**Background**
An aircraft assembly hall moves forward fuselages between stations in a steel jig with walkways. The hall needs a heavy load automated guided vehicle, commanded by remote control, that drives under the parked jig, lifts it and carries it.

**Goals**
- Payload 44.5 t, centred 6.5 m behind the jig's first cross beam.
- Drive forwards, backwards and sideways, and turn on the spot.
- At least 0.4 m/s laden and 0.8 m/s empty.
- Three hours of laden driving between charges or refills.
- Raise the jig's feet at least 30 mm for travel, and 100 mm at creep speed to pass duct covers beside the lane. Full lift within 60 s.
- After a power failure, set the jig down and be towed out.

**Constraints**
- The jig exists. Its legs leave 3,800 mm between the feet up to 30 mm above the floor, widening evenly to 4,030 mm at 180 mm; its side beams, from 735 mm up, leave 4,020 mm. Keep 80 mm clear on each side.
- The four cross beams to lift it by lie 885 mm above the floor, at 0, 4,000, 8,000 and 10,695 mm. The first and last each have two 82 mm locating sockets, 2,400 mm apart.
- Its rear legs stand 13.0 m behind the first beam. Its walkway is 6.4 m wide and 14.8 m long, and overhangs the vehicle.
- Indoor concrete floor, slopes up to 1 %. No wheel may load it with more than 5 t, braking included.
- No exhaust, and no trailing cable or hose.
- Parking bay 16 m long. The hall crane that unloads the vehicle lifts 16 t.
- ISO 3691-4: people must be detected all round vehicle and load, and a stop button must be in reach, empty or laden.
- Four vehicles a year, at a works cost of at most €450,000 each.

**Design reasoning**

**Sixteen tyres under one jig**

I start with the floor. My tally of the pieces puts the vehicle at 14.2 t, so I size for 58.7 t rolling. Eight wheels would carry 7.3 t each, which the floor forbids. Twelve would carry 4.9 t on average, with nothing left for uneven loading or braking. I take sixteen press-on polyurethane tyres, 400 x 160 and rated at 4 t, in eight twin-wheel bogies. They stand in two rows 2,400 apart, in line with the jig's sockets.

The jig's beams place the axles. Measured from the vehicle's front, the beams come to y = 3,000, 7,000, 11,000 and 13,695, and I put an axle 500 from each: 3,500, 6,500, 11,500 and 13,195. The load then passes from a pad through a cross beam into the nearest bogie. The vehicle is 14 m long, and the 16 m bay leaves me room to put the batteries ahead of the first load pads.

Eight rigid legs on a real floor would share badly. I pipe the lift cylinders in three groups: axle 1, the left of axles 2 to 4, and the right of axles 2 to 4. That makes a three-point support. The rear groups take (9,500 − 3,500) / (10,398 − 3,500) = 87 % of the payload, 38.7 t on twelve tyres, or 3.2 t each. With the vehicle's own weight I estimate 3.8 t there and 3.2 t on axle 1.

**Lifting, steering and rocking in one leg**

A separate lifting deck on jacks would need a second structure under beams only 885 high. So I put the lift in the bogies and let the whole frame rise. Its stroke is 200. The deck goes from 820 to 1,020 and the 25 mm load pads from 845 to 1,045. Lowered, the locating cones pass 20 under the beams.

A bogie on axles 2 to 4 puts about 74 kN on its cylinder. A 125 bore has 12,272 mm², so that is 60 bar; relief is at 100 bar. Eight cylinders at 5 mm/s take 29.5 L/min, which a 30 L/min pump on a 5 kW motor gives.

The cylinder must also pass the steering torque. A round rod needs torque links beside it, where the drive motors stand. I make the rod 90 square with its corners on 120, sliding in a broached bronze flange. At the 4,000 N m steering peak the flats see about 24 MPa. Bending sizes the rod. If a jammed bogie skids at full lift, 0.6 x 74 kN acts 0.8 m below the rod's head: 36 kN m, or about 300 MPa if it skids square to the flats and 400 if it skids towards a corner. That calls for quenched and tempered 42CrMo4, which yields at about 550 at this thickness, hard-chromed. Oil comes down a bore in the rod, so no pressure hose follows the stroke.

Two 60 mm trunnions on the barrel let the wheels rock ±3° across an uneven floor. Each carries 37 kN on 60 x 40 of bronze bush, 15 MPa. If the wheels lock and skid, the couple raises one of them to 96 kN, or 40 MPa.

For steering, the twins roll in opposite senses while the tyres scrub. Scrub takes 0.6 x 37 kN x 40 mm = 0.9 kN m a tyre, and rolling adds 0.4 for the pair, so a bogie needs about 2.2 kN m. A 1 kW servo motor gives 3.2 N m at 3,000 rpm. Through a 200:1 gearbox and a 20-tooth pinion on a 120-tooth slewing ring, that makes 3.2 kN m after losses, at 15°/s. Turning on the spot needs 77° and crabbing 90°; the range is ±100°. The ring is bought, and its tilting moment in that skid must be confirmed with its supplier.

For traction, 2 % rolling resistance, 1 % slope and 0.05 m/s² take 11.5 + 5.8 + 2.9 = 20.2 kN. Eight driven wheels at 555 N m and 0.2 m radius give 22 kN. The cost aim decides here: I drive only the four corner bogies and give the other four plain hubs on taper roller bearings. The wheel drives come complete with motor, brake, encoder and 63:1 reducer.

**A frame with nothing to tool**

At four a year I avoid costly dies and moulds. The frame is S355: two box beams of 200 x 400 x 8, eleven cross beams 240 deep, folded side rails and 5 mm deck plates, all sawn or laser-cut, bent and welded. Most round parts are turned from bar. The wheel rims are sand-cast, since 64 a year repay a simple pattern.

If a bogie's whole 74 kN has to reach the main beam, 0.65 m inboard, its two cross beams share 48 kN m and see about 80 MPa in bending, where the cable trays pierce their webs. The main beams work harder. Should the jig stand only on its first and last beam, the payload bends each main beam by 214 kN m at axle 2. Walls of 6 mm, with a section modulus of 740 cm³, would see 290 MPa against a yield of 355. That is only 1.2 on yield, where lifting gear has 1.5, so I make them 8 mm: 949 cm³, 225 MPa and 1.6 on yield, for 0.5 t more. Pads under all four jig beams and the side rails relieve this, but the proof load has to confirm it.

**Energy and leads**

Laden, 11.5 kN at 0.5 m/s is 5.8 kW, or about 8 kW from the battery. Three hours take 24 kWh. Two 40 V, 620 Ah trays in series hold 49.6 kWh. Aged to 80 % and discharged by 80 %, they still give 31.7, which leaves 7.7 for lifting, steering and controls. Lithium cells would be lighter, but I choose sealed gel lead for price. Their 1.5 t also helps: ahead of axle 1 it takes about 0.3 t in all off the twelve rear tyres.

Two cabinets between the axles hold the drives. Cables and hoses run in trays through the cross webs, pass a clamp at each bogie and go down through the open slewing ring, where they can twist. The traction cables then coil round the cylinder.

**People beside a walkway wider than the vehicle**

Six safety scanners hang under the rails with their plane 190 above the floor at travelling height, low enough for the standard's 200 mm test piece. At full lift it stands at 290 and, like the contact edges, passes over someone lying down. The scanners must hang on monitored slides that let them down 100, where their fields need wider gaps for the jig's feet. Springs must draw them up before the deck sinks, with or without power. Their fields reach 1 m beyond the body, or beyond the walkway when laden. Contact edges guard both ends and both flanks at creep speed. Ten stop buttons ring the vehicle, but the load covers eight of them. A socket on each flank therefore takes a loop of five more buttons round the jig, and laden it moves only with both loops plugged in.

**Putting it together**

The frame is welded, painted and set on its jack pads. Each bogie is built complete, raised from below and bolted to its seat with twelve M16 screws, and comes out the same way. Hydraulics, batteries and cabinets go in from above, under screwed hatches. The fascias follow, shimmed to the gaps as welded.

**Verdicts**

- Payload: to be tested by proof load; the main beams and the tyres have the least in hand.
- All directions, turning on the spot: met, ±100°.
- Speed: met by calculation, 0.5 m/s laden and 1.0 m/s empty.
- Three hours laden: met by calculation; to be tested with aged cells.
- Foot clearance: 60 at travelling height and 160 at full lift, less about 20 at the rear feet by sag and tyres. That leaves 40 and 140: met with the lift groups level. The valves shut only when the groups differ by 20; if both rear groups lagged that far, the rear feet would lose another 36 and miss the 30 for travel. The controller therefore allows travel only while the groups are within 5: the rear feet then lose 9 and keep 31. With 1 in hand on an estimated sag, that isn't shown: the sag of frame and jig must be worked out before release, and more than 21 needs closer levelling. Sag, and levelling to within 5, are then to be tested.
- Full lift: met, 40 s.
- Power failure: missed unless the wheels stand straight ahead, because nothing turns the locked steering by hand. Each steering motor needs a brake release and a shaft end for a cordless driver, which its supplier must confirm. A hand pump with a cock for each group sets the jig down, hub caps release the driven wheels, and lifting posts take the tow bar.
- Side clearance: met, 155 at the contact edges and 114 where the fascia's toes pass the jig's feet, or 99 there when it docks 15 off centre.
- Height under the beams: met, but the vent cowl clears by only 10. Backing in keeps it out from under them.
- Locating sockets: the 80 mm cones leave 1 all round in the 82 mm sockets. The welded pads must hold 2,400 and 10,695 that closely, so they need a welding gauge made to the jig.
- Floor load: met standing, 3.8 t of the 5 t allowed; not yet proven for braking while crabbing. Eight 20 N m brakes through 63:1 and the rolling resistance pull 62 kN. With the common centre of gravity about 2.1 m up, my estimate, that adds 0.9 t to each of six tyres: 4.7 t. The buyer must give the jig's true centre of gravity. The tyre's own 4.0 t is also exceeded for half a second. That stays open: its maker must allow it, or the brakes must be weaker.
- Slope of 1 %: met. A laden 5 % ramp needs about 43 kN, right at the motors' peak, so I do not offer it.
- No exhaust or trailing lead: met.
- Bay and crane: met, 14 m and about 14.2 t, but only if the batteries are lifted out first. With them in, 1.8 t is left for spreader and slings; without their 1.5 t, 3.3 t. The four lifting posts take 5 t rings, so it hangs from a spreader that shares the load between them.
- ISO 3691-4: missed, and to be tested once the scanner slides and leg guards are there. Without the slides, someone lying down goes undetected at full lift. A wedge of 0.1 m² behind each rear leg stays unseen, though the field encloses it. At full lift the let-down scanners meet the leg's foot, 500 wide instead of 350, and the wedge grows to about 0.16 m². A guard clamped to the leg must fill it at both heights, so that no one can stand there. Stop buttons: met, provided that the crew places the loops.
- Works cost: not costed. Suppliers' prices and shop hours must be added up against the €450,000 before release. Four undriven bogies, lead cells and untooled plate work serve it.

**Still to be drawn**

The model that follows lacks these three, and each holds up its release.
- Scanner slides: to be worked out are the drive that lets them down, the springs, and the switches that prove both positions.
- Leg guards: their outline follows from the scanners' lower place and must stay out of the tunnel between the legs. The buyer has to agree to clamps on the jig.
- Steering release: the encoder covers the motor shaft's free end, so the supplier must say where a driver can engage. A way to reach it with the deck down has to be found.

design.py (build123d, millimetres) builds the pieces and their assembly, and ends with product, the parts list, where each made piece names the folder of its shop programs. Its other words: bodies: what moves as one, the first standing still; joins: how the copies of a body hold; joints: a tree, each at 0 in the pose drawn; flexible: thin and springy; stops: copies that meet at the end of a range; couples: gears, screws, belts and cables; rolls: how it runs on the floor; cables: drawn only; order: each copy with the way it comes from, and how far; show: about six seconds of the product at work; along: threaded on before the wire is fixed; carries: the load of its use; yearly: how many are made in a year; spec: the ratings, loads, sizes and flows of such a product; drives: what moves each axis; tools: tool points with their payload. Part 1 of 5:

FILE: design.py
"""Self-propelled lifting transporter for 44.5 t: eight steered twin-wheel bogies under a welded deck.

x runs across the vehicle, y from its front to its rear, z up. Heights are those of the drawn pose, with the load just taken up: 80 above the lowest,
and 20 under the travelling height, which is mid-stroke.
"""
import math
from collections import defaultdict

from build123d import *


# ---------------------------------------------------------------- vehicle
WIDTH, DECK_Z = 3600, 900
LENGTH = 14000
PAYLOAD_KG, LOAD_Y = 44500, 9500  # the load's centre of gravity
TRACK, FIRST_AXLE, AXLE_PITCH = 2400, 3500, 3000
STEER, ROCK, STROKE, LIFTED = 100, 3, 200, 80  # travels
SKIRT_Z = 180  # lower edge of fascias, sills and side boxes; the safety scanners look out under it

# ---------------------------------------------------------------- frame
SKIN = 5
FRAME_Z = DECK_Z - SKIN
FRAME_Y = 245
WELL = 500  # from a steering axis to its cross beams
BAY = AXLE_PITCH - 2 * WELL
FLANGE_W, FLANGE_T, WEB_H, WEB_T = 120, 10, 220, 8
WEB_Z = FRAME_Z - FLANGE_T - WEB_H
CROSS_Z = WEB_Z - FLANGE_T
END_CROSS_Y = FRAME_Y + FLANGE_W / 2
# The rear axles stand close together under the heavy end of the load: at its rating a tyre carries 3.8 t on axles 2 to 4 and 3.2 t on axle 1
AXLE_YS = [FIRST_AXLE, FIRST_AXLE + AXLE_PITCH, FIRST_AXLE + 2 * AXLE_PITCH + BAY, LENGTH - END_CROSS_Y - WELL]
BAY_YS = [AXLE_YS[0] - AXLE_PITCH / 2, AXLE_YS[1] - AXLE_PITCH / 2, AXLE_YS[1] + AXLE_PITCH / 2, AXLE_YS[2] - AXLE_PITCH / 2]
CROSS_YS = sorted({END_CROSS_Y, *[y - BAY / 2 for y in BAY_YS], *[y + s * WELL for y in AXLE_YS for s in (-1, 1)]})
CROSS_LENGTH = WIDTH - 30
WEB_HOLE, WEB_HOLE_XS = 120, (0, -280, 280, -860, 860, -1540, 1540)
BEAM_W, BEAM_H, BEAM_WALL, BEAM_LENGTH, BEAM_X = 200, 400, 8, 4500, 550  # EN 10219 hollow section
BEAM_Y, BEAM_Z = (LENGTH - 3 * BEAM_LENGTH) / 2, CROSS_Z - BEAM_H
BEAM_PLATE_T = 10
BEARER, HATCH_BEARER_WALL = (80, 40, 4), 6
HATCH_BEARER_X, DECK_BEARER_X, BEARER_LENGTH = 470, 1100, BAY - FLANGE_W
HATCH_W, HATCH_SCREW_X, HATCH_SCREW_YS, HATCH_GAP, HATCH_SLOT = 960, 458, (-850, 0, 850), 2, (80, 10)
EDGE_BREAK = 0.3  # on every cut edge that a hand meets; too small to draw
BAY_BEARER, BAY_BEARER_LENGTH, FOOT_X = (80, 30), 2 * BEAM_X - BEAM_W, 300
TRAY_W, TRAY_H, TRAY_T, TRAY_LENGTH, TRAY_X, TRAY_Z = 150, 30, 3, 2700, 570, 760
SEAT_D, SEAT_T, SEAT_Z, SEAT_HOLE, SEAT_RECESS = 1040, 20, 830, 330, 1
FIXING_HOLE = 6.8  # holds a plate on the mill's table
SKIRT_D, SKIRT_H, RIB_H = 2 * WELL - WEB_T, 130, 180
STOP_D, STOP_LENGTH, STOP_R, STOP_ANGLE = 50, 80, 400, 120  # the turntable's arm meets them just past the steering range
CLAMP_X, CLAMP_SCREWS, CLAMP_H, CLAMP_WAYS = -320, 60, 25, [(0, 16), (-19, 16), (19, 16), (38, 12)]  # place and size of hose and cables
BLIND_M5 = 10
POST_D, POST_H, POST_THREAD, POST_CIRCLE, WELL_HATCH_D = 60, FRAME_Z - SEAT_Z - SEAT_T, 15, 650, 690
PAD, CONE_THREAD, CONE_PITCH = (300, 120, 25), 20, 1.5
PAD_YS = (AXLE_YS[0] - WELL, AXLE_YS[1] + WELL, AXLE_YS[2] - WELL, AXLE_YS[3] + WELL)
CONE_D, CONE_H, CONE_BAND, CONE_ANGLE, CONE_FLATS, CONE_STUD = 80, 20, 12, 15, 75, 24  # lowered, the tips pass 20 under a parked jig
HOIST_BAR, HOIST_THREAD, HOIST_PITCH, HOIST_DEPTH = 60, 30, 3.5, 50  # for M30 swivel hoist rings of 5 t, to lift, lash and tow by
HOIST_X, HOIST_YS, HOIST_Z, HOIST_GAP = BEAM_X + (BEAM_W + HOIST_BAR) / 2, (575, sum(AXLE_YS[2:]) / 2), BEAM_Z + 20, 2
JACK_PAD, JACK_YS = (120, 20), (2600, HOIST_YS[1])  # under the main beams, where the flanks are open

# ---------------------------------------------------------------- flanks and ends
RAIL_H, RAIL_FLANGE, RAIL_R = 410, 100, 10
RAIL_Z = DECK_Z - RAIL_H
FRONT_RAIL_END, SIDE_RAIL = FIRST_AXLE - WELL, 3000
REAR_RAIL = LENGTH - FRAME_Y - FRONT_RAIL_END - 3 * SIDE_RAIL
DECK_W = WIDTH - 2 * RAIL_FLANGE - 2
END_DECK, REAR_DECK = CROSS_YS[1] - FRAME_Y, AXLE_YS[3] - AXLE_YS[2] - 2 * WELL
MARKER_YS, REFLECTOR_Y, WHITE_YS, WHITE_Z = (350, 950), 700, (7250, 12500), 585
RAIL_BUTTON = 300  # from the front end of each side rail
JIG_SOCKET_Y = 2550  # for the stop buttons on the load
FLANK_DOOR, FLANK_DOOR_Y, DOOR_EDGE, FINGER_HOLE, FINGER_Z = (420, 320), 2150, 15, 30, 90
ISOLATOR, ISOLATOR_SCREWS, ISOLATOR_STUDS, KNOB_D = (220, 170, 100), (90, 65), (60, 45), 62  # on the left flank, ahead of the load
PANEL = 3  # sheet of fascia, doors and cabinets
CLINCH_HOLE, STANDOFF_D, STANDOFF_LENGTH = 6.4, 7.1, 7  # self-clinching M5 nuts and standoffs
BOX_LENGTH, BOX_DEPTH, BOX_H, BOX_LIP, BOX_SLOT = 450, 300, RAIL_Z - SKIRT_Z, 36, (150, 10)
BOX_YS = (1675, *BAY_YS[1:])
WALL_X, WALL_LENGTH, WALL_Z, SILL = WIDTH / 2 - BOX_DEPTH, 1200, SKIRT_Z, 140
WALL_Y = BOX_YS[0] - BOX_LENGTH / 2 - WALL_LENGTH / 2
HAND_PUMP_Y, HAND_PUMP_Z, HAND_PUMP_BOLTS, HAND_PUMP_H, PUMP_SEAT = 1180, 350, 112, 110, (60, 20, 260)  # in the right recess, ahead of the load
HAND_PUMP_PORTS, HAND_PUMP_DEPTH = (-60, -20, 20, 60), 70  # the three lift groups and the tank
HAND_PUMP_HOSES = (10, 10, 10, 16)  # DN5 under pressure, DN10 for suction
FLANK_STRIP_DEPTH, FLANK_STRIP_Z = 60, RAIL_Z + 25  # contact edges along the foot of the rails, 20 proud of all steel
GUARD_X, GUARD_YS = 1730, (420, 5600)  # axes of the safety scanners, at the corners and amidships
GUARD_Z = SKIRT_Z - 10  # their plane: 190 at the travelling height, under the 200 test piece of ISO 3691-4
HANGER, HANGER_SCREWS = (80, 20), (14, 35)  # the bar behind a scanner lies within its blind 85 degrees
GUARD_D, GUARD_T, GUARD_GAP, GUARD_LAND = 136, 8, 2, 10
LEAD_HOLE, GLAND_LENGTH = 14, 12
RAIL_SCREW_HOLE, RAIL_LEAD_HOLE = 6.5, 16  # a contact edge's M5 screws and its lead float in them
SCREW_SLOT = (10, 5.5)  # the M5 screws of a long bought strip float 2.5 each way along it
CORNER_W, CORNER_DEPTH, CORNER_WALL = 140, 120, 8
BAND_H, BAND_WALL, BAND_Y = 100, 5, FRAME_Y - CORNER_DEPTH
CORNER_X = WIDTH / 2 - CORNER_W
SHIM, SHIM_T = (60, 200), 5  # between cheek and post; picked from 2 to 8 to fill the gap as welded
FASCIA_X, FASCIA_Y, FASCIA_TOP, FASCIA_BOTTOM = CORNER_X - SHIM_T, 50, 750, SKIRT_Z
FASCIA_HOLE, FASCIA_WASHER = 14, (24, 2)  # the M8 screws float 3 each way under ISO 7093 washers
FASCIA_LEDGE, FASCIA_LIP, FASCIA_R = 175, 60, 4
TOE_X, TOE_Z, KNEE_Z = 1840, SKIRT_Z + 30, 330
CHEEK_DEPTH, CHEEK_SCREWS = 184, [(y, z) for y in (-40, 40) for z in (540, 690)]
BRACKET_T, BRACKET_H, BRACKET_Z, BRACKET_WEB, BRACKET_LIP, BRACKET_SCREWS = 8, 300, 430, 60, 30, (-110, 110)
LAMP_Z, LAMP_H, TAIL_LAMP, HEAD_LAMP = 640, 100, (1410, 260), (1205, 140)  # place across, width
LAMP_EDGE, TURN_LAMP, PENDANT = 18, (1365, 555), (-225, 600)
SCAN_SLOT, SCAN_X, SCAN_Z, SCANNER, SCANNER_H, SCANNER_SCREWS = (215, 40), 80, 708, 110, 140, 35
SCANNER_EYE = 110  # from a scanner's base to its beam
SHELF_Z, HANGER_Z = SCAN_Z - SCANNER_EYE, GUARD_Z + SCANNER_EYE
HANGER_FOOT = HANGER_Z - SCANNER_H - GUARD_GAP
HANGER_LENGTH = RAIL_Z - GUARD_T - HANGER_FOOT
SOCKET, SOCKET_X, SOCKET_Z, SOCKET_HOLE = (270, 76), 380, 678, (204, 52)
CONTROL_XS, CONTROL_Z, CONTROL_HOLE = (-460, -330, -220), 680, 22.5  # IEC 60947-5-1 panel hole
BUTTON_X, BUTTON_Y = 1590, 90
RECEIVER_X, RECEIVER, RECEIVER_SCREWS = 545, (270, 90, 50), 120
JUNCTION, JUNCTION_Z, JUNCTION_SCREWS = (200, 180, 70), 430, 70
HORN, HORN_X, HORN_Z, HORN_SCREWS = (110, 80, 100), -330, 380, 35  # behind each fascia
STRIP_LENGTH, STRIP_H, STRIP_Z, STRIP_SCREWS = 3660, 30, SKIRT_Z + 20, (-1700, -850, 0, 850, 1700)
COWL_X, COWL_Y, COWL_W, COWL_LENGTH, COWL_H, COWL_FOOT = 1260, 810, 250, 260, 55, 30
COWL_SCREWS = [(sx * (COWL_W + COWL_FOOT + 6) / 2, sy * (COWL_LENGTH / 2 - 25)) for sx in (-1, 1) for sy in (-1, 1)]

# ---------------------------------------------------------------- steering
MODULE, RING_TEETH, PINION_TEETH, BACKLASH, STEER_GEARBOX = 5, 120, 20, 0.25, 200
PINION_Y = MODULE * (RING_TEETH + PINION_TEETH) / 2
RING_LAND, RING_RACE, RING_BORE, RING_H, RING_STEP = 580, 460, 340, 47, 10
SEAT_PILOT = RING_LAND + 0.4
OUTER_CIRCLE, INNER_CIRCLE, RING_BOLTS = 530, 380, 12
TABLE_D, TABLE_T, ARM_W, ARM_END = 430, 49, 190, 424
TABLE_TOP = SEAT_Z + SEAT_RECESS - RING_H - RING_STEP
TABLE_Z = TABLE_TOP - TABLE_T
CABLE_HOLE, CABLE_HOLE_X, SENSOR_AT, SENSOR_THREAD = 70, 122, (0, 95), 18
GEARBOX_SPIGOT, GEARBOX_PILOT, GEARBOX_CIRCLE, GEARBOX_FLANGE, SHOULDER = 130, 15, 165, 15, 18  # frame size 142
PINION_Z, PINION_W, PINION_BORE, PINION_RECESS, WASHER_D, WASHER_T = TABLE_TOP + 8, 44, 40, 52, 50, 10
PINION_HUB_D, PINION_HUB = 70, PINION_Z - TABLE_Z - SHOULDER
KEY_W, KEY_H, KEY_LENGTH, KEY_SEAT, KEYWAY = 12, 8, 63, 5, 3.3  # DIN 6885 A

# ---------------------------------------------------------------- lift cylinder
BORE, ROD_SQUARE, ROD_CORNERS, ROD_SPIGOT, OIL_WAY, PORT, PORT_DEPTH = 125, 90, 120, 78, 25, 27, 22  # ISO 9974 port M27x2
ROD_HEAD_D, ROD_HEAD_T, ROD_CIRCLE, ROD_THREAD, ROD_FILLET = 160, 45, 120, 25, 5  # eight M20 screws hold the head under the turntable
BASE_Z, BASE_D, BASE_T, PILOT = 75, 160.5, 20, 5
PISTON_D, PISTON_H, PISTON_BORE, PISTON_WEB, PISTON_RECESS, CROSS_HOLE = 124, 160, 60, 60, 90, 5
GUIDE_D, GUIDE_W, GUIDE_ZS, SEAL_D, SEAL_W, SEAL_Z = 121.9, 25, (30, 125), 110, 12.5, 86  # ISO 10766 and ISO 5597 grooves
HONE_RELIEF_D, HONE_RELIEF = 126, 25  # the stones run out in it; only the piston's plain nose goes down so far
GLAND_PILOT, MOUTH_D, MOUTH = 15, 130, 7  # ISO 5597 lead-in: 20 degrees, and wider than the seal's lip
BARREL_Z, BARREL_H = BASE_Z + BASE_T, STROKE + PISTON_H + PILOT + GLAND_PILOT
BARREL_D, BARREL_BAND, HEAD_D, BAND_FROM, HEAD_FROM = 150, 176, 205, 150, 330
PISTON_Z = BARREL_Z + PILOT + LIFTED
ROD_Z = PISTON_Z + PISTON_H
ROD_FREE = TABLE_Z - ROD_Z
NUT_THREAD, NUT_D, NUT_T, THREAD_LENGTH, RELIEF = 55, 75, 16, 19, 4  # shaft nut M55x2, turned and locked from its face
ORING_Z, ORING_GROOVE = -30, 55.2
GLAND_T, GLAND_H, GLAND_NECK, GLAND_CIRCLE, GLAND_PLAY = 30, 75, 158, 180, 0.15  # its square bears 24 MPa at the peak steering torque
GREASE_RING, GREASE_RING_Z, GREASE_RING_W = 126, 48, 6
BREATHER_X, BREATHER_Z, BREATHER_WAY = -54, 15, 5
WIPER_D, WIPER_T, WIPER_SEAT, WIPER_NIP, COVER_CIRCLE = 128, 5, (131, 4), 1, 110  # the cover's screws pass through the wiper
DOWEL_D, DOWEL_LENGTH = 12.01, 40  # ISO 8734, 12 m6
DOWEL_PILOT, DOWEL_TIGHT, DOWEL_FREE = 11.7, 11.97, 12.05  # drilled; reamed for the press fit, and for the sliding one

# ---------------------------------------------------------------- carrier and wheels
WHEEL_D, WHEEL_W, TWIN = 400, 160, 500
WHEEL_Z = WHEEL_D / 2
TRUNNION_Z, TRUNNION_D, TRUNNION_FLAT, TRUNNION_PILOT, SOCKET_DEPTH = WHEEL_Z + 100, 60, 76, 40, 4
COLLAR_D, COLLAR_T, FLAT_H = 72, 14, 90  # the flat leaves 8 all round the collar for a fillet weld of 6
JOURNAL_RELIEF, CENTRE_D = 58.5, 6.6
BUSH_D, BUSH_FLANGE, BUSH_FLANGE_T, END_PLAY = 70, 80, 2.5, 0.5
BUSH_NIP, JOURNAL_PLAY = 0.06, 0.12  # the cap's nip takes up 0.05 of the play
NIPPLE_THREAD, GREASE_WAY, GREASE_DEPTH = 8, 3, 28  # DIN 71412, M6x1
CARRIER_X, CARRIER_Y = 92, TRUNNION_FLAT + COLLAR_T + END_PLAY + BUSH_FLANGE_T
SADDLE_T, SADDLE_H, CAP_W, CAP_EAR, CAP_CROWN, CAP_SCREW_X = 40, 130, 150, 30, 50, 58
CAP_THREAD, TIE, TIE_Z = 24, 40, 100
SIDE_T, SIDE_W, SIDE_H, SIDE_R = 25, 2 * (CARRIER_Y + SADDLE_T), 256, 12
MOUNT_X = CARRIER_X + SIDE_T
MOUNT_SPIGOT, MOUNT_DEPTH, MOUNT_T, AXLE_CIRCLE, AXLE_FLANGE = 80, 18, 20, 130, 170
DRIVE_BOLTS = [(x, y) for x in (-108, 108) for y in (-100, 100)]
RIM_D, RIM_INSIDE, RIM_WEB, WHEEL_SPIGOT, WHEEL_CIRCLE, WHEEL_BOLTS = 270, 250, 20, 160, 205, 8
TYRE_BORE = RIM_D - 0.08  # as sold, the steel band is 0.5 under the rim; drawn stretched onto it
RIM_BORE = WHEEL_SPIGOT + 0.2  # as turned: the tyre's band closes it to the spigot's size
WHEEL_FACE = TWIN / 2 - MOUNT_X  # from the carrier's side to the wheel's seat
HUB_D, HUB_FLANGE, HUB_FLANGE_T, HUB_FROM, HUB_TO, HUB_WAIST, SPIGOT_LENGTH = 130, 240, 25, 46, 215, 82, 22
BEARING_BORE, BEARING_D, BEARING_W, BEARING_ZS = 60, 95, 23, (63, 196)  # ISO 355, 32012 X; their outer faces
CUP_SEAT, CONE_SEAT = BEARING_D - 0.08, BEARING_BORE - 0.02
LAND_D, LIP_SEAL_Z, LIP_SEAL_W = 75, 48, 10  # DIN 3760, 75 x 95 x 10
HUB_CAP_D, HUB_CAP_T, HUB_CAP_SKIRT, HUB_CAP_INSIDE, HUB_CAP_CIRCLE = 128, 6, 12, 82, 113
CAP_GROOVE, CAP_RING_Z = 90.1, -6  # O-ring 90 x 3, squeezed 20 %
SPUR_R, IDLER_R, MOTOR_PINION_R, HUB_RATIO = 90, 55, 25, 17.5  # pitch radii: 3.6 x 17.5 gives 63:1
IDLER_X, MOTOR_LENGTH = SPUR_R + IDLER_R, 200
MOTOR_OFFSET = IDLER_X + IDLER_R + MOTOR_PINION_R

# ---------------------------------------------------------------- equipment
LOW_Z, CABINET_Z = 330, 520
CABINET_YS, HYDRAULIC_Y = (BAY_YS[1], BAY_YS[3]), BAY_YS[2]
BATTERY_YS = (BAY_YS[0] - 470, BAY_YS[0] + 470)  # in the front body, clear of the load and as its counterweight
CELL, CELLS = (198, 155, 400), (4, 5)
BATTERY_W, BATTERY_LENGTH, BATTERY_H, BATTERY_T, BATTERY_FOOT_Y = 816, 785, 380, 5, 428
EAR_X, EAR_W, EAR_Z, EAR_HOLE = 320, 90, 450, 40  # for crane hooks, above the cells
CABINET_W, CABINET_LENGTH, CABINET_H, CABINET_LIP, FOOT, FOOT_Y = 700, 1200, 325, 36, 55, 635
GASKET_T = 6  # foam; the lid squeezes it to 4, and is screwed hard onto the standoffs
PLATE, PLATE_T, PLATE_STUDS = (680, 1170), 8, [(x, y) for x in (-100, 100) for y in (-565, 0, 565)]
MOUNT_Z = PANEL + PLATE_T
LID_W, LID_LENGTH = CABINET_W + 2 * CABINET_LIP, CABINET_LENGTH + 2 * CABINET_LIP
LID_EDGE, HANDLE_Y, HANDLE_SCREWS, HANDLE_H, HANDLE_D = 14, 500, 60, 38, 10
SIDE_STANDOFFS = [(s * (LID_W / 2 - LID_EDGE), 285 * k) for s in (-1, 1) for k in range(-2, 3)]
END_STANDOFFS = [(x, CABINET_LIP - LID_EDGE) for x in (-150, 150)]
LID_SCREWS = SIDE_STANDOFFS + [(x, s * (CABINET_LENGTH / 2 + y)) for s in (-1, 1) for x, y in END_STANDOFFS]
ENTRY_YS, ENTRY_Z, ENTRY_T = [120 * k for k in range(-4, 5)], 288, 12
ENTRY_WAY, ENTRY_COLLAR, ENTRY_HOLE = 24, 27.6, 30  # the strip's collars float 1.2 each way in the wall, under its gasket
ENTRY_SCREWS = [(y, 0) for y in (-540, -180, 180, 540)]
ROW_X, MODULE_SCREWS = 240, 88
FUSE_AT, PRECHARGE_AT, CONTACTOR_AT, RELAY_AT, BLOCK_AT = (0, -260), (0, -170), (-10, -60), (0, -400), (0, 300)
CONTROLLER_AT, SAFETY_AT, BOARD_AT, VALVE_FUSE_AT = (-220, -400), (-220, -170), (220, -420), (0, -490)
MODULE_SPOTS = [(s * ROW_X, y) for s in (-1, 1) for y in ENTRY_YS[4:]] + [FUSE_AT, PRECHARGE_AT, CONTACTOR_AT, CONTROLLER_AT, SAFETY_AT, RELAY_AT, VALVE_FUSE_AT]
BLOCK_SCREWS = 235
BOARD, BOARD_T, BOARD_HOLE, SPACER = (140, 70), 1.6, 3.2, 10
BOARD_TERMINALS = {"supply": (-50, 27), "safety": (50, 27), "controller": (-32, -27), "lamps": (32, -27)}
BOARD_HOLES = [(sx * (BOARD[0] / 2 - 5), sy * (BOARD[1] / 2 - 5)) for sx in (-1, 1) for sy in (-1, 1)]
SKID, SKID_T = (800, 1400), 10
TANK_Y, PUMP_Y, MANIFOLD_Y = 400, 0, -400
TANK_FEET = [(x, y) for x in (-320, 320) for y in (-130, 130)]
PUMP_FEET = [(x, y) for x in (-170, 30) for y in (-115, 115)]
MANIFOLD_FEET = [(x, y) for x in (-310, 310) for y in (-70, 70)]
GROUP_XS, OUTLET_X, OUTLET_YS, MANIFOLD_H, TANK_H = (-150, 0, 150), 255, (-60, -20, 20, 60), 110, 330
RESCUE_PORTS = [(-75, -91), (75, -77), (75, 77), (-75, 91)]  # to the hand pump

CUT = Mode.SUBTRACT


# ================================================================ features
def circle_of(d, count, start=0):
    return [(d / 2 * math.cos(a), d / 2 * math.sin(a)) for a in (math.radians(start + 360 * k / count) for k in range(count))]


def corners(x, y):
    return [(sx * x, sy * y) for sx in (-1, 1) for sy in (-1, 1)]


def pair(x, y=0):
    return [(-x, y), (x, y)]


def block(x0, x1, y0, y1, z0, z1, mode=Mode.ADD):
    with Locations(((x0 + x1) / 2, (y0 + y1) / 2, (z0 + z1) / 2)):
        Box(abs(x1 - x0), abs(y1 - y0), abs(z1 - z0), mode=mode)


def boss(d, z0, z1, spots=((0, 0),), on=Plane.XY, mode=Mode.ADD):
    with Locations(*[on.location * Pos(x, y, (z0 + z1) / 2) for x, y in spots]):
        Cylinder(d / 2, abs(z1 - z0), mode=mode)


def hole(d, z0, z1, spots=((0, 0),), on=Plane.XY):
    boss(d, z0, z1, spots, on, CUT)


def slot(length, w, z0, z1, spots, on=Plane.XY):
    with BuildSketch(on.offset(z0)) as outline:
        with Locations(*spots):
            SlotOverall(length, w)
    extrude(outline.sketch, z1 - z0, dir=on.z_dir, mode=CUT)


def countersink(d, head, top, spots):
    hole(d, 0, top, spots)
    with Locations(*[(x, y, top - (head - d) / 4) for x, y in spots]):
        Cone(d / 2, head / 2, (head - d) / 2, mode=CUT)


def tapped_blind(d, core, top, depth, spots, way=-1):
    """A blind thread with its deeper core hole, from the face at top."""
    hole(d, top, top + way * depth, spots)
    hole(core, top, top + way * (depth + d / 2), spots)


def slab(w, h, z0, z1, r=0, at=(0, 0), on=Plane.XY, mode=Mode.ADD):
    with BuildSketch(on.offset(z0)) as outline:
        with Locations(at):
            RectangleRounded(w, h, r) if r else Rectangle(w, h)
    extrude(outline.sketch, z1 - z0, dir=on.z_dir, mode=mode)


def hexagon(flats, z0, z1, mode=Mode.ADD):
    with BuildSketch(Plane.XY.offset(z0)) as outline:
        RegularPolygon(flats / 2, 6, major_radius=False)
    extrude(outline.sketch, z1 - z0, mode=mode)


def prism(points, z0, z1, on=Plane.XY, mode=Mode.ADD):
    with BuildSketch(on.offset(z0)) as outline:
        Polygon(*points, align=None)
    extrude(outline.sketch, z1 - z0, dir=on.z_dir, mode=mode)


def turned(profile, mode=Mode.ADD):
    """Revolves a profile of (diameter, z) about Z."""
    with BuildSketch(Plane.XZ) as half:
        Polygon(*[(d / 2, z) for d, z in profile], align=None)
    revolve(half.sketch, Axis.Z, mode=mode)


def folded(path, t, r, z0, z1, on=Plane.XY):
    """Sheet of thickness t to the left of path, bent to the inside radius r at each corner."""
    points = [Vector(*p) for p in path]
    ways = [(b - a).normalized() for a, b in zip(points, points[1:])]
    lefts = [Vector(-w.Y, w.X) for w in ways]
    other = [p + (a + b) * (t / (1 + a.dot(b))) for p, a, b in zip(points, lefts[:1] + lefts, lefts + lefts[-1:])]
    with BuildSketch(on.offset(z0)) as section:
        Polygon(*points, *other[::-1], align=None)
        for p, q, a, b in zip(points[1:], other[1:], ways, ways[1:]):
            outside, inside = (p, q) if a.cross(b).Z > 0 else (q, p)
            fillet(section.vertices().sort_by_distance(inside)[0], r)
            fillet(section.vertices().sort_by_distance(outside)[0], r + t)
    extrude(section.sketch, z1 - z0, dir=on.z_dir)


def hollow_section(w, h, wall, length):
    slab(w, h, 0, length, 2 * wall)
    slab(w - 2 * wall, h - 2 * wall, 0, length, wall, mode=CUT)


def gear(count, z0, z1, start=0):
    """Involute teeth, 20 degrees."""
    pitch = MODULE * count / 2
    base, tip, root = pitch * math.cos(math.radians(20)), pitch + MODULE, pitch - 1.25 * MODULE
    involute = lambda r: math.sqrt(max((r / base) ** 2 - 1, 0)) - math.acos(min(base / r, 1))
    half = lambda r: (math.pi * MODULE / 2 - BACKLASH) / (2 * pitch) + involute(pitch) - involute(r)
    at = lambda r, a: (r * math.cos(a), r * math.sin(a))
    foot, blend = max(base, root), 0.38 * MODULE / root * (base > root)  # the hob's tip rounds the root
    radii = [foot, (foot + tip) / 2, tip] if count > 50 else [foot, (foot + pitch) / 2, pitch, (pitch + tip) / 2, tip]
    edges = []
    for k in range(count):
        a, step = math.radians(start) + 2 * math.pi * k / count, 2 * math.pi / count
        for side in (-1, 1):
            edges += [Edge.make_three_point_arc(*[at(r, a + side * half(r)) for r in radii[i:i + 3]]) for i in range(0, len(radii) - 1, 2)]
            if blend:
                edges.append(Edge.make_three_point_arc(*[at(r, a + side * (half(foot) + f * blend)) for r, f in ((root, 1), (root + 0.2 * MODULE, 0.26), (foot, 0))]))
        edges.append(Edge.make_line(at(tip, a - half(tip)), at(tip, a + half(tip))))
        edges.append(Edge.make_line(at(root, a + half(foot) + blend), at(root, a + step - half(foot) - blend)))
    extrude(Pos(0, 0, z0) * Face(Wire.combine(edges)[0]), z1 - z0, dir=(0, 0, 1))


ACROSS, ALONG = Plane.YZ, Plane.XZ  # sketch planes: (y, z) looking along x, and (x, z) with its normal toward -y


# ================================================================ frame
def make_main_beam():
    with BuildPart() as beam:
        hollow_section(BEAM_W, BEAM_H, BEAM_WALL, BEAM_LENGTH)
    return beam.part


def make_beam_end_plate():
    with BuildPart() as plate:
        slab(BEAM_W, BEAM_H, 0, BEAM_PLATE_T, 2 * BEAM_WALL)
        hole(12, 0, BEAM_PLATE_T, [(0, -170)])  # vent and drain
    return plate.part


def make_cross_flange():
    with BuildPart() as flange:
        slab(FLANGE_W, FLANGE_T, 0, CROSS_LENGTH)
    return flange.part


def make_cross_web():
    with BuildPart() as web:
        slab(WIDTH - 2 * SKIN, WEB_H, 0, WEB_T, at=(0, WEB_H / 2))
        hole(WEB_HOLE, 0, WEB_T, [(x, WEB_H / 2) for x in WEB_HOLE_XS])
        for x in (-TRAY_X, TRAY_X):
            slab(TRAY_W + 10, 80, 0, WEB_T, 5, (x, TRAY_Z - WEB_Z + 40), mode=CUT)
    return web.part


def make_deck_bearer():
    with BuildPart() as bearer:
        hollow_section(*BEARER, BEARER_LENGTH)
    return bearer.part


HATCH_BEARER_HOLES = [(HATCH_SCREW_X - HATCH_BEARER_X, BEARER_LENGTH / 2 + y) for y in HATCH_SCREW_YS]


def make_hatch_bearer():
    with BuildPart() as bearer:
        hollow_section(*BEARER[:2], HATCH_BEARER_WALL, BEARER_LENGTH)
        hole(6, 0, BEARER[1] / 2, HATCH_BEARER_HOLES, ALONG)
    return bearer.part


BAY_BEARER_HOLES = [(0, BAY_BEARER_LENGTH / 2 + x) for x in (-FOOT_X, FOOT_X)]


def make_bay_bearer():
    with BuildPart() as bearer:
        slab(*BAY_BEARER, 0, BAY_BEARER_LENGTH)
        hole(10, -BAY_BEARER[1] / 2, BAY_BEARER[1] / 2, BAY_BEARER_HOLES, ALONG)
    return bearer.part


def make_lifting_post():
    """Stands flush in the deck, and is welded down the whole side of a main beam."""
    with BuildPart() as post:
        slab(HOIST_BAR, HOIST_BAR, 0, DECK_Z - HOIST_Z)
        tapped_blind(HOIST_THREAD, HOIST_THREAD - HOIST_PITCH, DECK_Z - HOIST_Z, HOIST_DEPTH, [(0, 0)])
    return post.part


def make_thread_plug():
    with BuildPart() as plug:
        turned([(0, 0), *shank(HOIST_THREAD, 20)])
        hexagon(14, -10, 0, CUT)
    return plug.part


def make_jack_pad():
    """Spans both walls of a main beam."""
    with BuildPart() as pad:
        slab(*JACK_PAD, 0, BEAM_W)
    return pad.part


def make_cable_tray():
    x = TRAY_W / 2
    with BuildPart() as tray:
        folded([(-x, TRAY_H), (-x, 0), (x, 0), (x, TRAY_H)], TRAY_T, TRAY_T, -TRAY_LENGTH / 2 + 1, TRAY_LENGTH / 2 - 1, ALONG)
    return tray.part


OUTER_SPOTS, INNER_SPOTS = circle_of(OUTER_CIRCLE, RING_BOLTS, 15), circle_of(INNER_CIRCLE, RING_BOLTS, 15)
POST_SPOTS, DRAIN_SPOTS = circle_of(POST_CIRCLE, 4, 45), corners(310, 310)
CLAMP_HOLES = [(CLAMP_X, y) for y in (-CLAMP_SCREWS, CLAMP_SCREWS)]


def make_bogie_seat():
    """Lies upside down: z = 0 is its top, and the recess centres the slewing ring."""
    with BuildPart() as seat:
        boss(SEAT_D, 0, SEAT_T)
        slab(SKIRT_D, SKIRT_D, 0, SEAT_T, mode=Mode.INTERSECT)
        hole(SEAT_HOLE, 0, SEAT_T)
        hole(FIXING_HOLE, 0, SEAT_T, DRAIN_SPOTS)
        hole(SEAT_PILOT, SEAT_T - SEAT_RECESS, SEAT_T)
        hole(17.5, 0, SEAT_T, OUTER_SPOTS)
        tapped_blind(5, 4.2, 0, BLIND_M5, CLAMP_HOLES, 1)
    return seat.part


def make_well_rib():
    """Spans the cross webs, so that the seat is carried on four sides."""
    with BuildPart() as rib:
        slab(SKIRT_D, RIB_H, 0, WEB_T)
    return rib.part


def make_cable_clamp():
    with BuildPart() as clamp:
        slab(24, 2 * CLAMP_SCREWS + 16, 0, 5, 4)
        slab(24, 2 * CLAMP_SCREWS - 20, 5, CLAMP_H + 14)
        for y, d in CLAMP_WAYS:
            hole(d, -12, 12, [(y, CLAMP_H)], ACROSS)
        hole(5.5, 0, 5, [(0, y) for _, y in CLAMP_HOLES])
    return clamp.part


def make_well_skirt():
    with BuildPart() as skirt:
        boss(SKIRT_D, 0, SKIRT_H)
        hole(SKIRT_D - 2 * SKIN, 0, SKIRT_H)
    return skirt.part


def make_steering_stop():
    with BuildPart() as stop:
        boss(STOP_D, 0, STOP_LENGTH)
    return stop.part


def make_hatch_post():
    with BuildPart() as post:
        boss(POST_D, 0, POST_H)
        hole(6, POST_H - POST_THREAD, POST_H)
        hole(5, POST_H - POST_THREAD - 4, POST_H)
    return post.part


# Each rail's contact edge: its length, its middle along the rail, the pitch of its screws. The first and last reach over the corner posts
FLANK_STRIPS = {"front": (FRONT_RAIL_END - BAND_Y - 5, (FRONT_RAIL_END + BAND_Y) / 2 - FRAME_Y, 820), "side": (SIDE_RAIL - 5, SIDE_RAIL / 2, 860),
                "rear": (REAR_RAIL + CORNER_DEPTH - 5, (REAR_RAIL + CORNER_DEPTH) / 2, 500)}
MARKER_Z = RAIL_Z + RAIL_H / 2


def strip_screws(kind):
    return [FLANK_STRIPS[kind][2] * (k - 1.5) for k in range(4)]


def strip_holes(kind):
    """In a right rail: the size and the places of the holes for a contact edge's screws, and for its lead."""
    y, middle = MARKER_Z - FLANK_STRIP_Z, FLANK_STRIPS[kind][1]
    return [(RAIL_SCREW_HOLE, [(y, middle + z) for z in strip_screws(kind)]), (RAIL_LEAD_HOLE, [(y, middle)])]


def rail(length, kind):
    """A channel along z, its outer face at x = 0; on the right flank +y is its foot."""
    y = RAIL_H / 2
    folded([(-RAIL_FLANGE, -y), (0, -y), (0, y), (-RAIL_FLANGE, y)], SKIN, RAIL_R, 0, length)
    for d, spots in strip_holes(kind):
        hole(d, -SKIN, 0, spots, ACROSS)


FLANK_DOOR_SCREWS = corners(FLANK_DOOR[0] / 2 - DOOR_EDGE, FLANK_DOOR[1] / 2 - DOOR_EDGE)
FRONT_RAIL_HOLES = [(0, y - FRAME_Y) for y in (*MARKER_YS, JIG_SOCKET_Y)]
FLANK_DOOR_HOLES = [(v, FLANK_DOOR_Y - FRAME_Y + u) for u, v in FLANK_DOOR_SCREWS]


def make_front_rail():
    with BuildPart() as front:
        rail(FRONT_RAIL_END - FRAME_Y, "front")
        slab(FLANK_DOOR[1] - 60, FLANK_DOOR[0] - 60, -SKIN, 0, 20, (0, FLANK_DOOR_Y - FRAME_Y), ACROSS, CUT)
        hole(5, -SKIN, 0, FLANK_DOOR_HOLES, ACROSS)
        hole(CONTROL_HOLE, -SKIN, 0, FRONT_RAIL_HOLES, ACROSS)
    return front.part


def make_side_rail():
    with BuildPart() as side:
        rail(SIDE_RAIL, "side")
        hole(CONTROL_HOLE, -SKIN, 0, [(0, RAIL_BUTTON)], ACROSS)
    return side.part


def make_rear_rail():
    with BuildPart() as rear:
        rail(REAR_RAIL, "rear")
    return rear.part


def make_left_front_rail():
    return mirror(make_front_rail(), Plane.XZ)


def make_left_side_rail():
    return mirror(make_side_rail(), Plane.XZ)


def make_left_rear_rail():
    return mirror(make_rear_rail(), Plane.XZ)


def flank_cover():
    slab(*FLANK_DOOR, 0, PANEL, 15)
    hole(5.5, 0, PANEL, FLANK_DOOR_SCREWS)


def make_flank_door():
    with BuildPart() as door:
        flank_cover()
        hole(FINGER_HOLE, 0, PANEL, [(0, FINGER_Z)])
    return door.part


def make_isolator_panel():
    with BuildPart() as panel:
        flank_cover()
        hole(KNOB_D + 2, 0, PANEL)
        hole(5.5, 0, PANEL, corners(*ISOLATOR_SCREWS))
    return panel.part


HANGER_Y = (SCANNER + HANGER[1]) / 2  # behind the scanner's axis
HANGER_HOLES = pair(HANGER_SCREWS[0], HANGER_Z - HANGER_SCREWS[1] - HANGER_FOOT)


def make_scanner_hanger():
    with BuildPart() as hanger:
        slab(*HANGER, 0, HANGER_LENGTH)
        hole(5.5, -HANGER[1] / 2, HANGER[1] / 2, HANGER_HOLES, ALONG)
    return hanger.part


def make_scanner_guard():
    """One closes each end of a hanger: the upper is welded under the rail, and the lower is the skid under the scanner's head.

    Lowered, the skids pass 50 over the floor. They still clear it with one lift group right down and the others at the travelling height.
    """
    back = HANGER_Y + HANGER[1] / 2 + GUARD_LAND
    with BuildPart() as guard:
        boss(GUARD_D, 0, GUARD_T)
        slab(HANGER[0] + 2 * GUARD_LAND, back, 0, GUARD_T, 5, (0, back / 2))
    return guard.part


def hoist_openings(y):
    """The plate is pushed up to the posts' front faces; the seal weld fills the gap on the other three sides."""
    for at in pair(HOIST_X, y + HOIST_GAP / 2):
        slab(HOIST_BAR + 2 * HOIST_GAP, HOIST_BAR + HOIST_GAP, 0, SKIN, at=at, mode=CUT)


COWL_AT = (COWL_X, COWL_Y - FRAME_Y - END_DECK / 2)
COWL_HOLES = [(COWL_AT[0] + x, COWL_AT[1] + y) for x, y in COWL_SCREWS]


def make_end_deck():
    with BuildPart() as deck:
        slab(DECK_W, END_DECK - 1, 0, SKIN)
        for k in range(-2, 3):
            slab(24, COWL_LENGTH - 100, 0, SKIN, 10, (COWL_AT[0] + 42 * k, COWL_AT[1]), mode=CUT)
        hole(5, 0, SKIN, COWL_HOLES)
        hoist_openings(HOIST_YS[0] - FRAME_Y - END_DECK / 2)
    return deck.part


def make_rear_deck():
    with BuildPart() as deck:
        slab(DECK_W, REAR_DECK - 1, 0, SKIN)
        hoist_openings(0)
    return deck.part


def make_deck_strip():
    """Closes the deck over the last cross beam."""
    with BuildPart() as strip:
        slab(FLANGE_W / 2, SKIN, 0, DECK_W)
    return strip.part


SIDE_DECK = (DECK_W - HATCH_W) / 2 - HATCH_GAP


def make_side_deck():
    with BuildPart() as deck:
        slab(SIDE_DECK, BAY - 1, 0, SKIN)
    return deck.part


def make_well_deck():
    with BuildPart() as deck:
        slab(DECK_W, 2 * WELL - 1, 0, SKIN)
        hole(WELL_HATCH_D + 2 * HATCH_GAP, 0, SKIN, pair(TRACK / 2))
    return deck.part


HATCH_SCREWS = [(x, y) for x in (-HATCH_SCREW_X, HATCH_SCREW_X) for y in HATCH_SCREW_YS]


def bay_hatch(slots):
    """Its slots take lifting keys, and no finger."""
    slab(HATCH_W, BAY - 2 * HATCH_GAP, 0, SKIN, 5)
    for at in slots:
        slab(*HATCH_SLOT, 0, SKIN, 4, at, mode=CUT)
    countersink(6.6, 13.5, SKIN, HATCH_SCREWS)


def make_cabinet_hatch():
    with BuildPart() as hatch:
        bay_hatch([(0, -700), (0, 700)])
    return hatch.part


def make_vented_hatch():
    """Lets out the pump's heat and the batteries' charging gas: 560 cm2 of slots, where EN 62485-3 asks 380 for these sealed cells."""
    with BuildPart() as hatch:
        bay_hatch([(120 * i - 60, 140 * k - 70) for i in range(-2, 4) for k in range(-5, 7)])
    return hatch.part


def make_well_hatch():
    with BuildPart() as hatch:
        boss(WELL_HATCH_D, 0, SKIN)
        slab(*HATCH_SLOT, 0, SKIN, 4, (0, 220), mode=CUT)
        countersink(6.6, 13.5, SKIN, POST_SPOTS)
    return hatch.part


def make_load_pad():
    with BuildPart() as pad:
        slab(*PAD[:2], 0, PAD[2], 20)
        hole(CONE_THREAD, 0, PAD[2])
    return pad.part


CONE_WAIST = CONE_D - 2 * (CONE_BAND - 2) * math.tan(math.radians(CONE_ANGLE))
CONE_SHAPE = [(CONE_WAIST - 2 * (CONE_H - CONE_BAND), CONE_H), (CONE_WAIST, CONE_BAND), (CONE_D, 2), (CONE_D, 0)]
CONE_NECK = CONE_THREAD - 2.5


def make_locating_cone():
    """Its point finds the jig's socket from 20 aside, and the steep band holds it."""
    with BuildPart() as cone:
        turned([(0, CONE_H), *CONE_SHAPE, (CONE_NECK, 0), (CONE_NECK, -RELIEF), (CONE_THREAD, -RELIEF), (CONE_THREAD, 1.5 - CONE_STUD), (CONE_THREAD - 3, -CONE_STUD), (0, -CONE_STUD)])
        for s in (-1, 1):  # spanner flats
            block(-CONE_D, CONE_D, s * CONE_FLATS / 2, s * CONE_D, 0, CONE_H, CUT)
    return cone.part


CORNER_H = RAIL_H - SKIN
CORNER_HOLES = [(0, z - RAIL_Z) for z in sorted({z for _, z in CHEEK_SCREWS})]


def make_corner_post():
    with BuildPart() as post:
        hollow_section(CORNER_W, CORNER_DEPTH, CORNER_WALL, CORNER_H)
        hole(8, -CORNER_W / 2, 0, CORNER_HOLES, ACROSS)
    return post.part


def make_post_cap():
    with BuildPart() as cap:
        slab(CORNER_W, CORNER_DEPTH, 0, SKIN, 2 * CORNER_WALL)
    return cap.part


BAND_HOLES = [(0, CORNER_X + RECEIVER_X + x) for x in (-RECEIVER_SCREWS, RECEIVER_SCREWS)]


def make_end_band():
    with BuildPart() as band:
        hollow_section(BAND_H, CORNER_DEPTH, BAND_WALL, 2 * CORNER_X)
        hole(5, 0, CORNER_DEPTH / 2, BAND_HOLES, ALONG)
    return band.part


BOX_DOOR_SCREWS = corners(BOX_LENGTH / 2 - 24, BOX_H / 2 - 40)


def make_side_box():
    """Back, ends and door lips; z = 0 is half its height, the lips' face is x = 0."""
    x, y = PANEL - BOX_DEPTH, BOX_LENGTH / 2
    with BuildPart() as box:
        folded([(0, y - BOX_LIP), (0, y), (x, y), (x, -y), (0, -y), (0, BOX_LIP - y)], SKIN, SKIN, PANEL - BOX_H / 2, BOX_H / 2 - PANEL)
        hole(5, -SKIN, 0, BOX_DOOR_SCREWS, ACROSS)
        slab(*BOX_SLOT, -y, y, 4, (-BOX_DEPTH / 2 + 30, 0), ALONG, CUT)
    return box.part


def make_box_plate():
    with BuildPart() as plate:
        slab(BOX_DEPTH - PANEL, BOX_LENGTH, 0, PANEL, 2 * SKIN)
    return plate.part


def make_box_door():
    with BuildPart() as door:
        slab(BOX_LENGTH - 16, BOX_H - 16, 0, PANEL, 10)
        slab(90, 22, 0, PANEL, 10, (0, BOX_H / 2 - 60), mode=CUT)  # grip
        hole(5.5, 0, PANEL, BOX_DOOR_SCREWS)
    return door.part


def make_body_wall():
    """The recessed wall ahead of the first side box; its inner face is x = 0, its sill's underside z = 0."""
    with BuildPart() as wall:
        folded([(0, CROSS_Z - WALL_Z), (0, 0), (SILL, 0)], SKIN, SKIN, -WALL_LENGTH / 2, WALL_LENGTH / 2, ALONG)
    return wall.part


PUMP_SEAT_HOLES = [(0, PUMP_SEAT[2] / 2 + z) for z in (-HAND_PUMP_BOLTS, HAND_PUMP_BOLTS)]


def make_hand_pump_seat():
    with BuildPart() as seat:
        slab(*PUMP_SEAT[:2], 0, PUMP_SEAT[2])
        hole(10, -PUMP_SEAT[1] / 2, PUMP_SEAT[1] / 2, PUMP_SEAT_HOLES, ALONG)
    return seat.part


# ================================================================ fascia
BRACKET_DEPTH = BEAM_Y - BEAM_PLATE_T - FASCIA_Y - PANEL


def make_fascia_bracket():
    with BuildPart() as bracket:
        folded([(BRACKET_LIP, BRACKET_DEPTH), (-BRACKET_WEB, BRACKET_DEPTH), (-BRACKET_WEB, 0), (BRACKET_LIP, 0)], BRACKET_T, 1.5 * BRACKET_T, -BRACKET_H / 2, BRACKET_H / 2)
        hole(8, -BRACKET_T, 0, [(0, z) for z in BRACKET_SCREWS], ALONG)
    return bracket.part


LAMPS = [(s * x, w) for x, w in (TAIL_LAMP, HEAD_LAMP) for s in (-1, 1)]
SOCKET_SCREWS = pair(SOCKET[0] / 2 - DOOR_EDGE)
FASCIA_NUTS = [(x + s * (w / 2 - LAMP_EDGE), LAMP_Z) for x, w in LAMPS for s in (-1, 1)] + [(SOCKET_X + x, SOCKET_Z) for x, _ in SOCKET_SCREWS]
CONTROL_SPOTS = [*[(x, CONTROL_Z) for x in CONTROL_XS], PENDANT, *pair(*TURN_LAMP)]
FASCIA_SCREWS = [(x, BRACKET_Z + z) for x in (-BEAM_X, BEAM_X) for z in BRACKET_SCREWS]
BACK_SCREWS = [(0, JUNCTION_Z + s * JUNCTION_SCREWS) for s in (-1, 1)], [(HORN_X + x, HORN_Z) for x, _ in pair(HORN_SCREWS)]  # junction box, horn
STRIP_LEAD_X = 200


def make_fascia():
    """Its face is y = 0; heights are above the floor."""
    with BuildPart() as fascia:
        folded([(FASCIA_LEDGE, FASCIA_TOP), (0, FASCIA_TOP), (0, FASCIA_BOTTOM), (FASCIA_LIP, FASCIA_BOTTOM)], PANEL, FASCIA_R, -TOE_X, TOE_X, ACROSS)
        for s in (-1, 1):  # the toe flares out to the corners
            prism([(s * TOE_X, TOE_Z), (s * TOE_X, FASCIA_TOP), (s * FASCIA_X, FASCIA_TOP), (s * FASCIA_X, KNEE_Z)], -FASCIA_LEDGE, 0, ALONG, CUT)
        slab(*SCAN_SLOT, -PANEL, 0, 6, (SCAN_X, SCAN_Z), ALONG, CUT)
        slab(*SOCKET_HOLE, -PANEL, 0, 4, (SOCKET_X, SOCKET_Z), ALONG, CUT)
        hole(CONTROL_HOLE, -PANEL, 0, CONTROL_SPOTS, ALONG)
        hole(LEAD_HOLE, -PANEL, 0, [(x, LAMP_Z) for x, _ in LAMPS], ALONG)
        hole(12.5, -PANEL, 0, [(STRIP_LEAD_X, STRIP_Z)], ALONG)
        hole(CLINCH_HOLE, -PANEL, 0, FASCIA_NUTS, ALONG)
        hole(FASCIA_HOLE, -PANEL, 0, FASCIA_SCREWS, ALONG)
        hole(5.5, -PANEL, 0, [(0, STRIP_Z)] + BACK_SCREWS[0] + BACK_SCREWS[1], ALONG)
        slot(*SCREW_SLOT, -PANEL, 0, [(x, STRIP_Z) for x in STRIP_SCREWS if x], ALONG)  # the middle screw alone places the bumper strip
        hole(CONTROL_HOLE, FASCIA_TOP - PANEL, FASCIA_TOP, pair(BUTTON_X, BUTTON_Y - FASCIA_Y))
    return fascia.part

def make_fascia_cheek():
    """Its outer face is x = 0; it fits either end."""
    top = FASCIA_TOP - PANEL
    with BuildPart() as cheek:
        folded([(TOE_X - FASCIA_X, TOE_Z), (0, KNEE_Z), (0, top)], PANEL, PANEL, -CHEEK_DEPTH / 2, CHEEK_DEPTH / 2, ALONG)
        for s in (-1, 1):  # clears the fascia's bend
            prism([(s * CHEEK_DEPTH / 2, top), (s * CHEEK_DEPTH / 2, top - FASCIA_R), (s * (CHEEK_DEPTH / 2 - FASCIA_R), top)], -PANEL, 0, ACROSS, CUT)
        hole(FASCIA_HOLE, -PANEL, 0, CHEEK_SCREWS, ACROSS)
    return cheek.part


SHIM_Z = sum(z for _, z in CORNER_HOLES) / 2


def make_fascia_shim():
    with BuildPart() as shim:
        slab(*SHIM, 0, SHIM_T, 5)
        hole(9, 0, SHIM_T, [(0, z - SHIM_Z) for _, z in CORNER_HOLES])
    return shim.part


def make_fascia_washer():
    with BuildPart() as washer:
        boss(FASCIA_WASHER[0], 0, FASCIA_WASHER[1])
        hole(8.4, 0, FASCIA_WASHER[1])
    return washer.part


def make_socket_blank():
    """Shuts the socket's opening at the rear"""
    with BuildPart() as blank:
        slab(*SOCKET, 0, SKIN, 6)
        hole(5.5, 0, SKIN, SOCKET_SCREWS)
    return blank.part


SHELF_Y = 10 + SCANNER / 2


def make_scanner_shelf():
    with BuildPart() as shelf:
        folded([(0, -50), (0, 0), (SCANNER + 20, 0)][::-1], PANEL, PANEL, -SCANNER / 2 - 5, SCANNER / 2 + 5, ACROSS)
        hole(5.5, -PANEL, 0, pair(SCANNER_SCREWS, SHELF_Y))
    return shelf.part


def make_vent_cowl():
    x, foot = COWL_W / 2, COWL_W / 2 + COWL_FOOT
    with BuildPart() as cowl:
        folded([(-foot, 0), (PANEL - x, 0), (PANEL - x, COWL_H - PANEL), (x - PANEL, COWL_H - PANEL), (x - PANEL, 0), (foot, 0)], PANEL, PANEL, -COWL_LENGTH / 2, COWL_LENGTH / 2, ALONG)
        hole(5.5, 0, PANEL, COWL_SCREWS)
    return cowl.part


# ================================================================ steering
RACE = [(RING_RACE, -34), (RING_RACE + 20, -24), (RING_RACE, -14)]  # the row of balls


def make_ring_gear():
    """The slewing ring's outer ring; z = 0 is its seat."""
    with BuildPart() as ring:
        gear(RING_TEETH, -RING_H, -3, 180 / RING_TEETH)
        boss(RING_LAND, -3, 0)
        turned([(0, -RING_H), (RING_RACE, -RING_H), *RACE, (RING_RACE, 0), (0, 0)], CUT)
        hole(16, -32, 0, OUTER_SPOTS)
    return ring.part


def make_inner_ring():
    low = -RING_H - RING_STEP
    with BuildPart() as ring:
        turned([(RING_BORE, low), (RING_RACE - 0.1, low), *[(d - 0.1, z) for d, z in RACE], (RING_RACE - 0.1, -RING_STEP), (RING_BORE, -RING_STEP)])
        hole(16, low, low + 32, INNER_SPOTS)
    return ring.part


GEARBOX_SPOTS = circle_of(GEARBOX_CIRCLE, 4, 45)
GEARBOX_HOLES = [(x, y - PINION_Y) for x, y in GEARBOX_SPOTS]
ROD_SPOTS, ROD_DOWEL = circle_of(ROD_CIRCLE, 8, 22.5), (0, -ROD_CIRCLE / 2)
TABLE_FIXINGS, SIDE_FIXINGS = [*pair(60, 120), *pair(55, -235)], pair(75, 60)


def make_turntable():
    with BuildPart() as table:
        boss(TABLE_D, 0, TABLE_T)
        slab(ARM_W, ARM_END, 0, TABLE_T, 15, (0, -ARM_END / 2))
        fillet([e for e in table.edges().filter_by(Axis.Z) if abs(abs(e.center().X) - ARM_W / 2) < 0.1 and e.center().Y > -TABLE_D / 2], 30)
        hole(ROD_SPIGOT, 0, TABLE_T)
        hole(22, 0, TABLE_T, ROD_SPOTS)
        hole(DOWEL_FREE, 0, TABLE_T, [ROD_DOWEL])
        hole(GEARBOX_SPIGOT, 0, TABLE_T, [(0, -PINION_Y)])
        hole(CABLE_HOLE, 0, TABLE_T, pair(CABLE_HOLE_X))
        hole(17.5, 0, TABLE_T, INNER_SPOTS)
        tapped_blind(12, 10.2, 0, CAP_THREAD, GEARBOX_HOLES, 1)
        hole(SENSOR_THREAD, 0, TABLE_T, [SENSOR_AT])
        hole(FIXING_HOLE, 0, TABLE_T, TABLE_FIXINGS)
    return table.part


def make_cable_bush():
    with BuildPart() as bush:
        turned([(CABLE_HOLE - 6, 4), (CABLE_HOLE + 10, 4), (CABLE_HOLE + 10, 0), (CABLE_HOLE, 0), (CABLE_HOLE, -TABLE_T), (CABLE_HOLE + 4, -TABLE_T), (CABLE_HOLE - 2, -TABLE_T - 5),
                (CABLE_HOLE - 6, -TABLE_T - 5), (CABLE_HOLE - 8, -TABLE_T), (CABLE_HOLE - 8, 0)])
    return bush.part


PINION_BORE_SHAPE = [(PINION_RECESS, PINION_W), (PINION_RECESS, PINION_W - WASHER_T), (PINION_BORE, PINION_W - WASHER_T), (PINION_BORE, 1 - PINION_HUB), (PINION_BORE + 2, -PINION_HUB)]


def make_steering_pinion():
    with BuildPart() as pinion:
        gear(PINION_TEETH, 0, PINION_W)
        boss(PINION_HUB_D, -PINION_HUB, 0)
        turned([(0, PINION_W), *PINION_BORE_SHAPE, (0, -PINION_HUB)], CUT)
        block(0, PINION_BORE / 2 + KEYWAY, -KEY_W / 2, KEY_W / 2, -PINION_HUB, PINION_W, CUT)
    return pinion.part


def make_end_washer():
    with BuildPart() as washer:
        boss(WASHER_D, 0, WASHER_T)
        countersink(13.5, 27, WASHER_T, [(0, 0)])
    return washer.part


SHAFT_END = SHOULDER + PINION_HUB + PINION_W - WASHER_T - 1  # the gearmotor's origin is its flange face
KEY_Z = (SHOULDER + SHAFT_END) / 2


def key_shape(mode):
    slab(KEY_W, KEY_LENGTH, PINION_BORE / 2 - KEY_SEAT, PINION_BORE / 2 - KEY_SEAT + KEY_H, KEY_W / 2 - 0.1, (0, KEY_Z), ACROSS, mode)


def make_key():
    with BuildPart() as key:
        key_shape(Mode.ADD)
    return key.part


def make_steering_gearbox():
    with BuildPart() as case:
        slab(142, 142, -GEARBOX_FLANGE, 0, 10)
        turned([(0, GEARBOX_PILOT), (GEARBOX_SPIGOT - 2, GEARBOX_PILOT), (GEARBOX_SPIGOT - 0.05, GEARBOX_PILOT - 1), (GEARBOX_SPIGOT - 0.05, 0), (128, 0), (128, -125), (116, -135), (116, -170), (0, -170)])
        turned([(0, GEARBOX_PILOT), (50.1, GEARBOX_PILOT), (50.1, -59.9), (101, -59.9), (101, -100.1), (19.1, -100.1), (19.1, -170), (0, -170)], CUT)
        hole(13.5, -GEARBOX_FLANGE, 0, GEARBOX_SPOTS)
    return case.part


def make_steering_shaft():
    with BuildPart() as shaft:
        turned([(0, -100), (100, -100), (100, -60), (50, -60), (50, SHOULDER), (PINION_BORE - 0.02, SHOULDER), (PINION_BORE - 0.02, SHAFT_END - 1), (PINION_BORE - 2, SHAFT_END), (0, SHAFT_END)])
        key_shape(CUT)
        hole(12, SHAFT_END - 26, SHAFT_END)
    return shaft.part


STEER_PLUGS = [(-18, -245), (18, -245)]  # hybrid lead, sensor input
STEER_PLUG_Y = 85


def make_steering_motor():
    with BuildPart() as motor:
        boss(110, -300, -170)
        block(-36, 36, 40, 62, -265, -225)
        boss(24, -STEER_PLUG_Y, -60, STEER_PLUGS, ALONG)
        hole(65, -285, -185)
        hole(19.1, -300, -170)
    return motor.part


def make_steering_brake():
    with BuildPart() as brake:
        boss(104, -340, -300)
        hole(81, -312.1, -303.9)
        hole(19.1, -340, -300)
    return brake.part


def make_steering_encoder():
    with BuildPart() as encoder:
        turned([(0, -375), (62, -375), (70, -371), (70, -340), (19.1, -340), (19.1, -362), (0, -362)])
    return encoder.part


def make_steering_rotor():
    with BuildPart() as rotor:
        boss(19, -360, -100.2)
        boss(64, -280, -190)
        boss(80, -312, -304)
    return rotor.part


def make_stroke_sensor():
    with BuildPart() as sensor:
        boss(SENSOR_THREAD, -5, TABLE_T)
        hexagon(24, TABLE_T, TABLE_T + 6)
        boss(12, TABLE_T + 6, TABLE_T + 18)
    return sensor.part


# ================================================================ lift cylinder
SPIGOT_END = 2 - PISTON_WEB
ROD_END, ROD_TOP = SPIGOT_END - THREAD_LENGTH, ROD_FREE + TABLE_T
PISTON_SEAT = PISTON_BORE - 0.05
ROD_NECK = ROD_FREE - ROD_HEAD_T
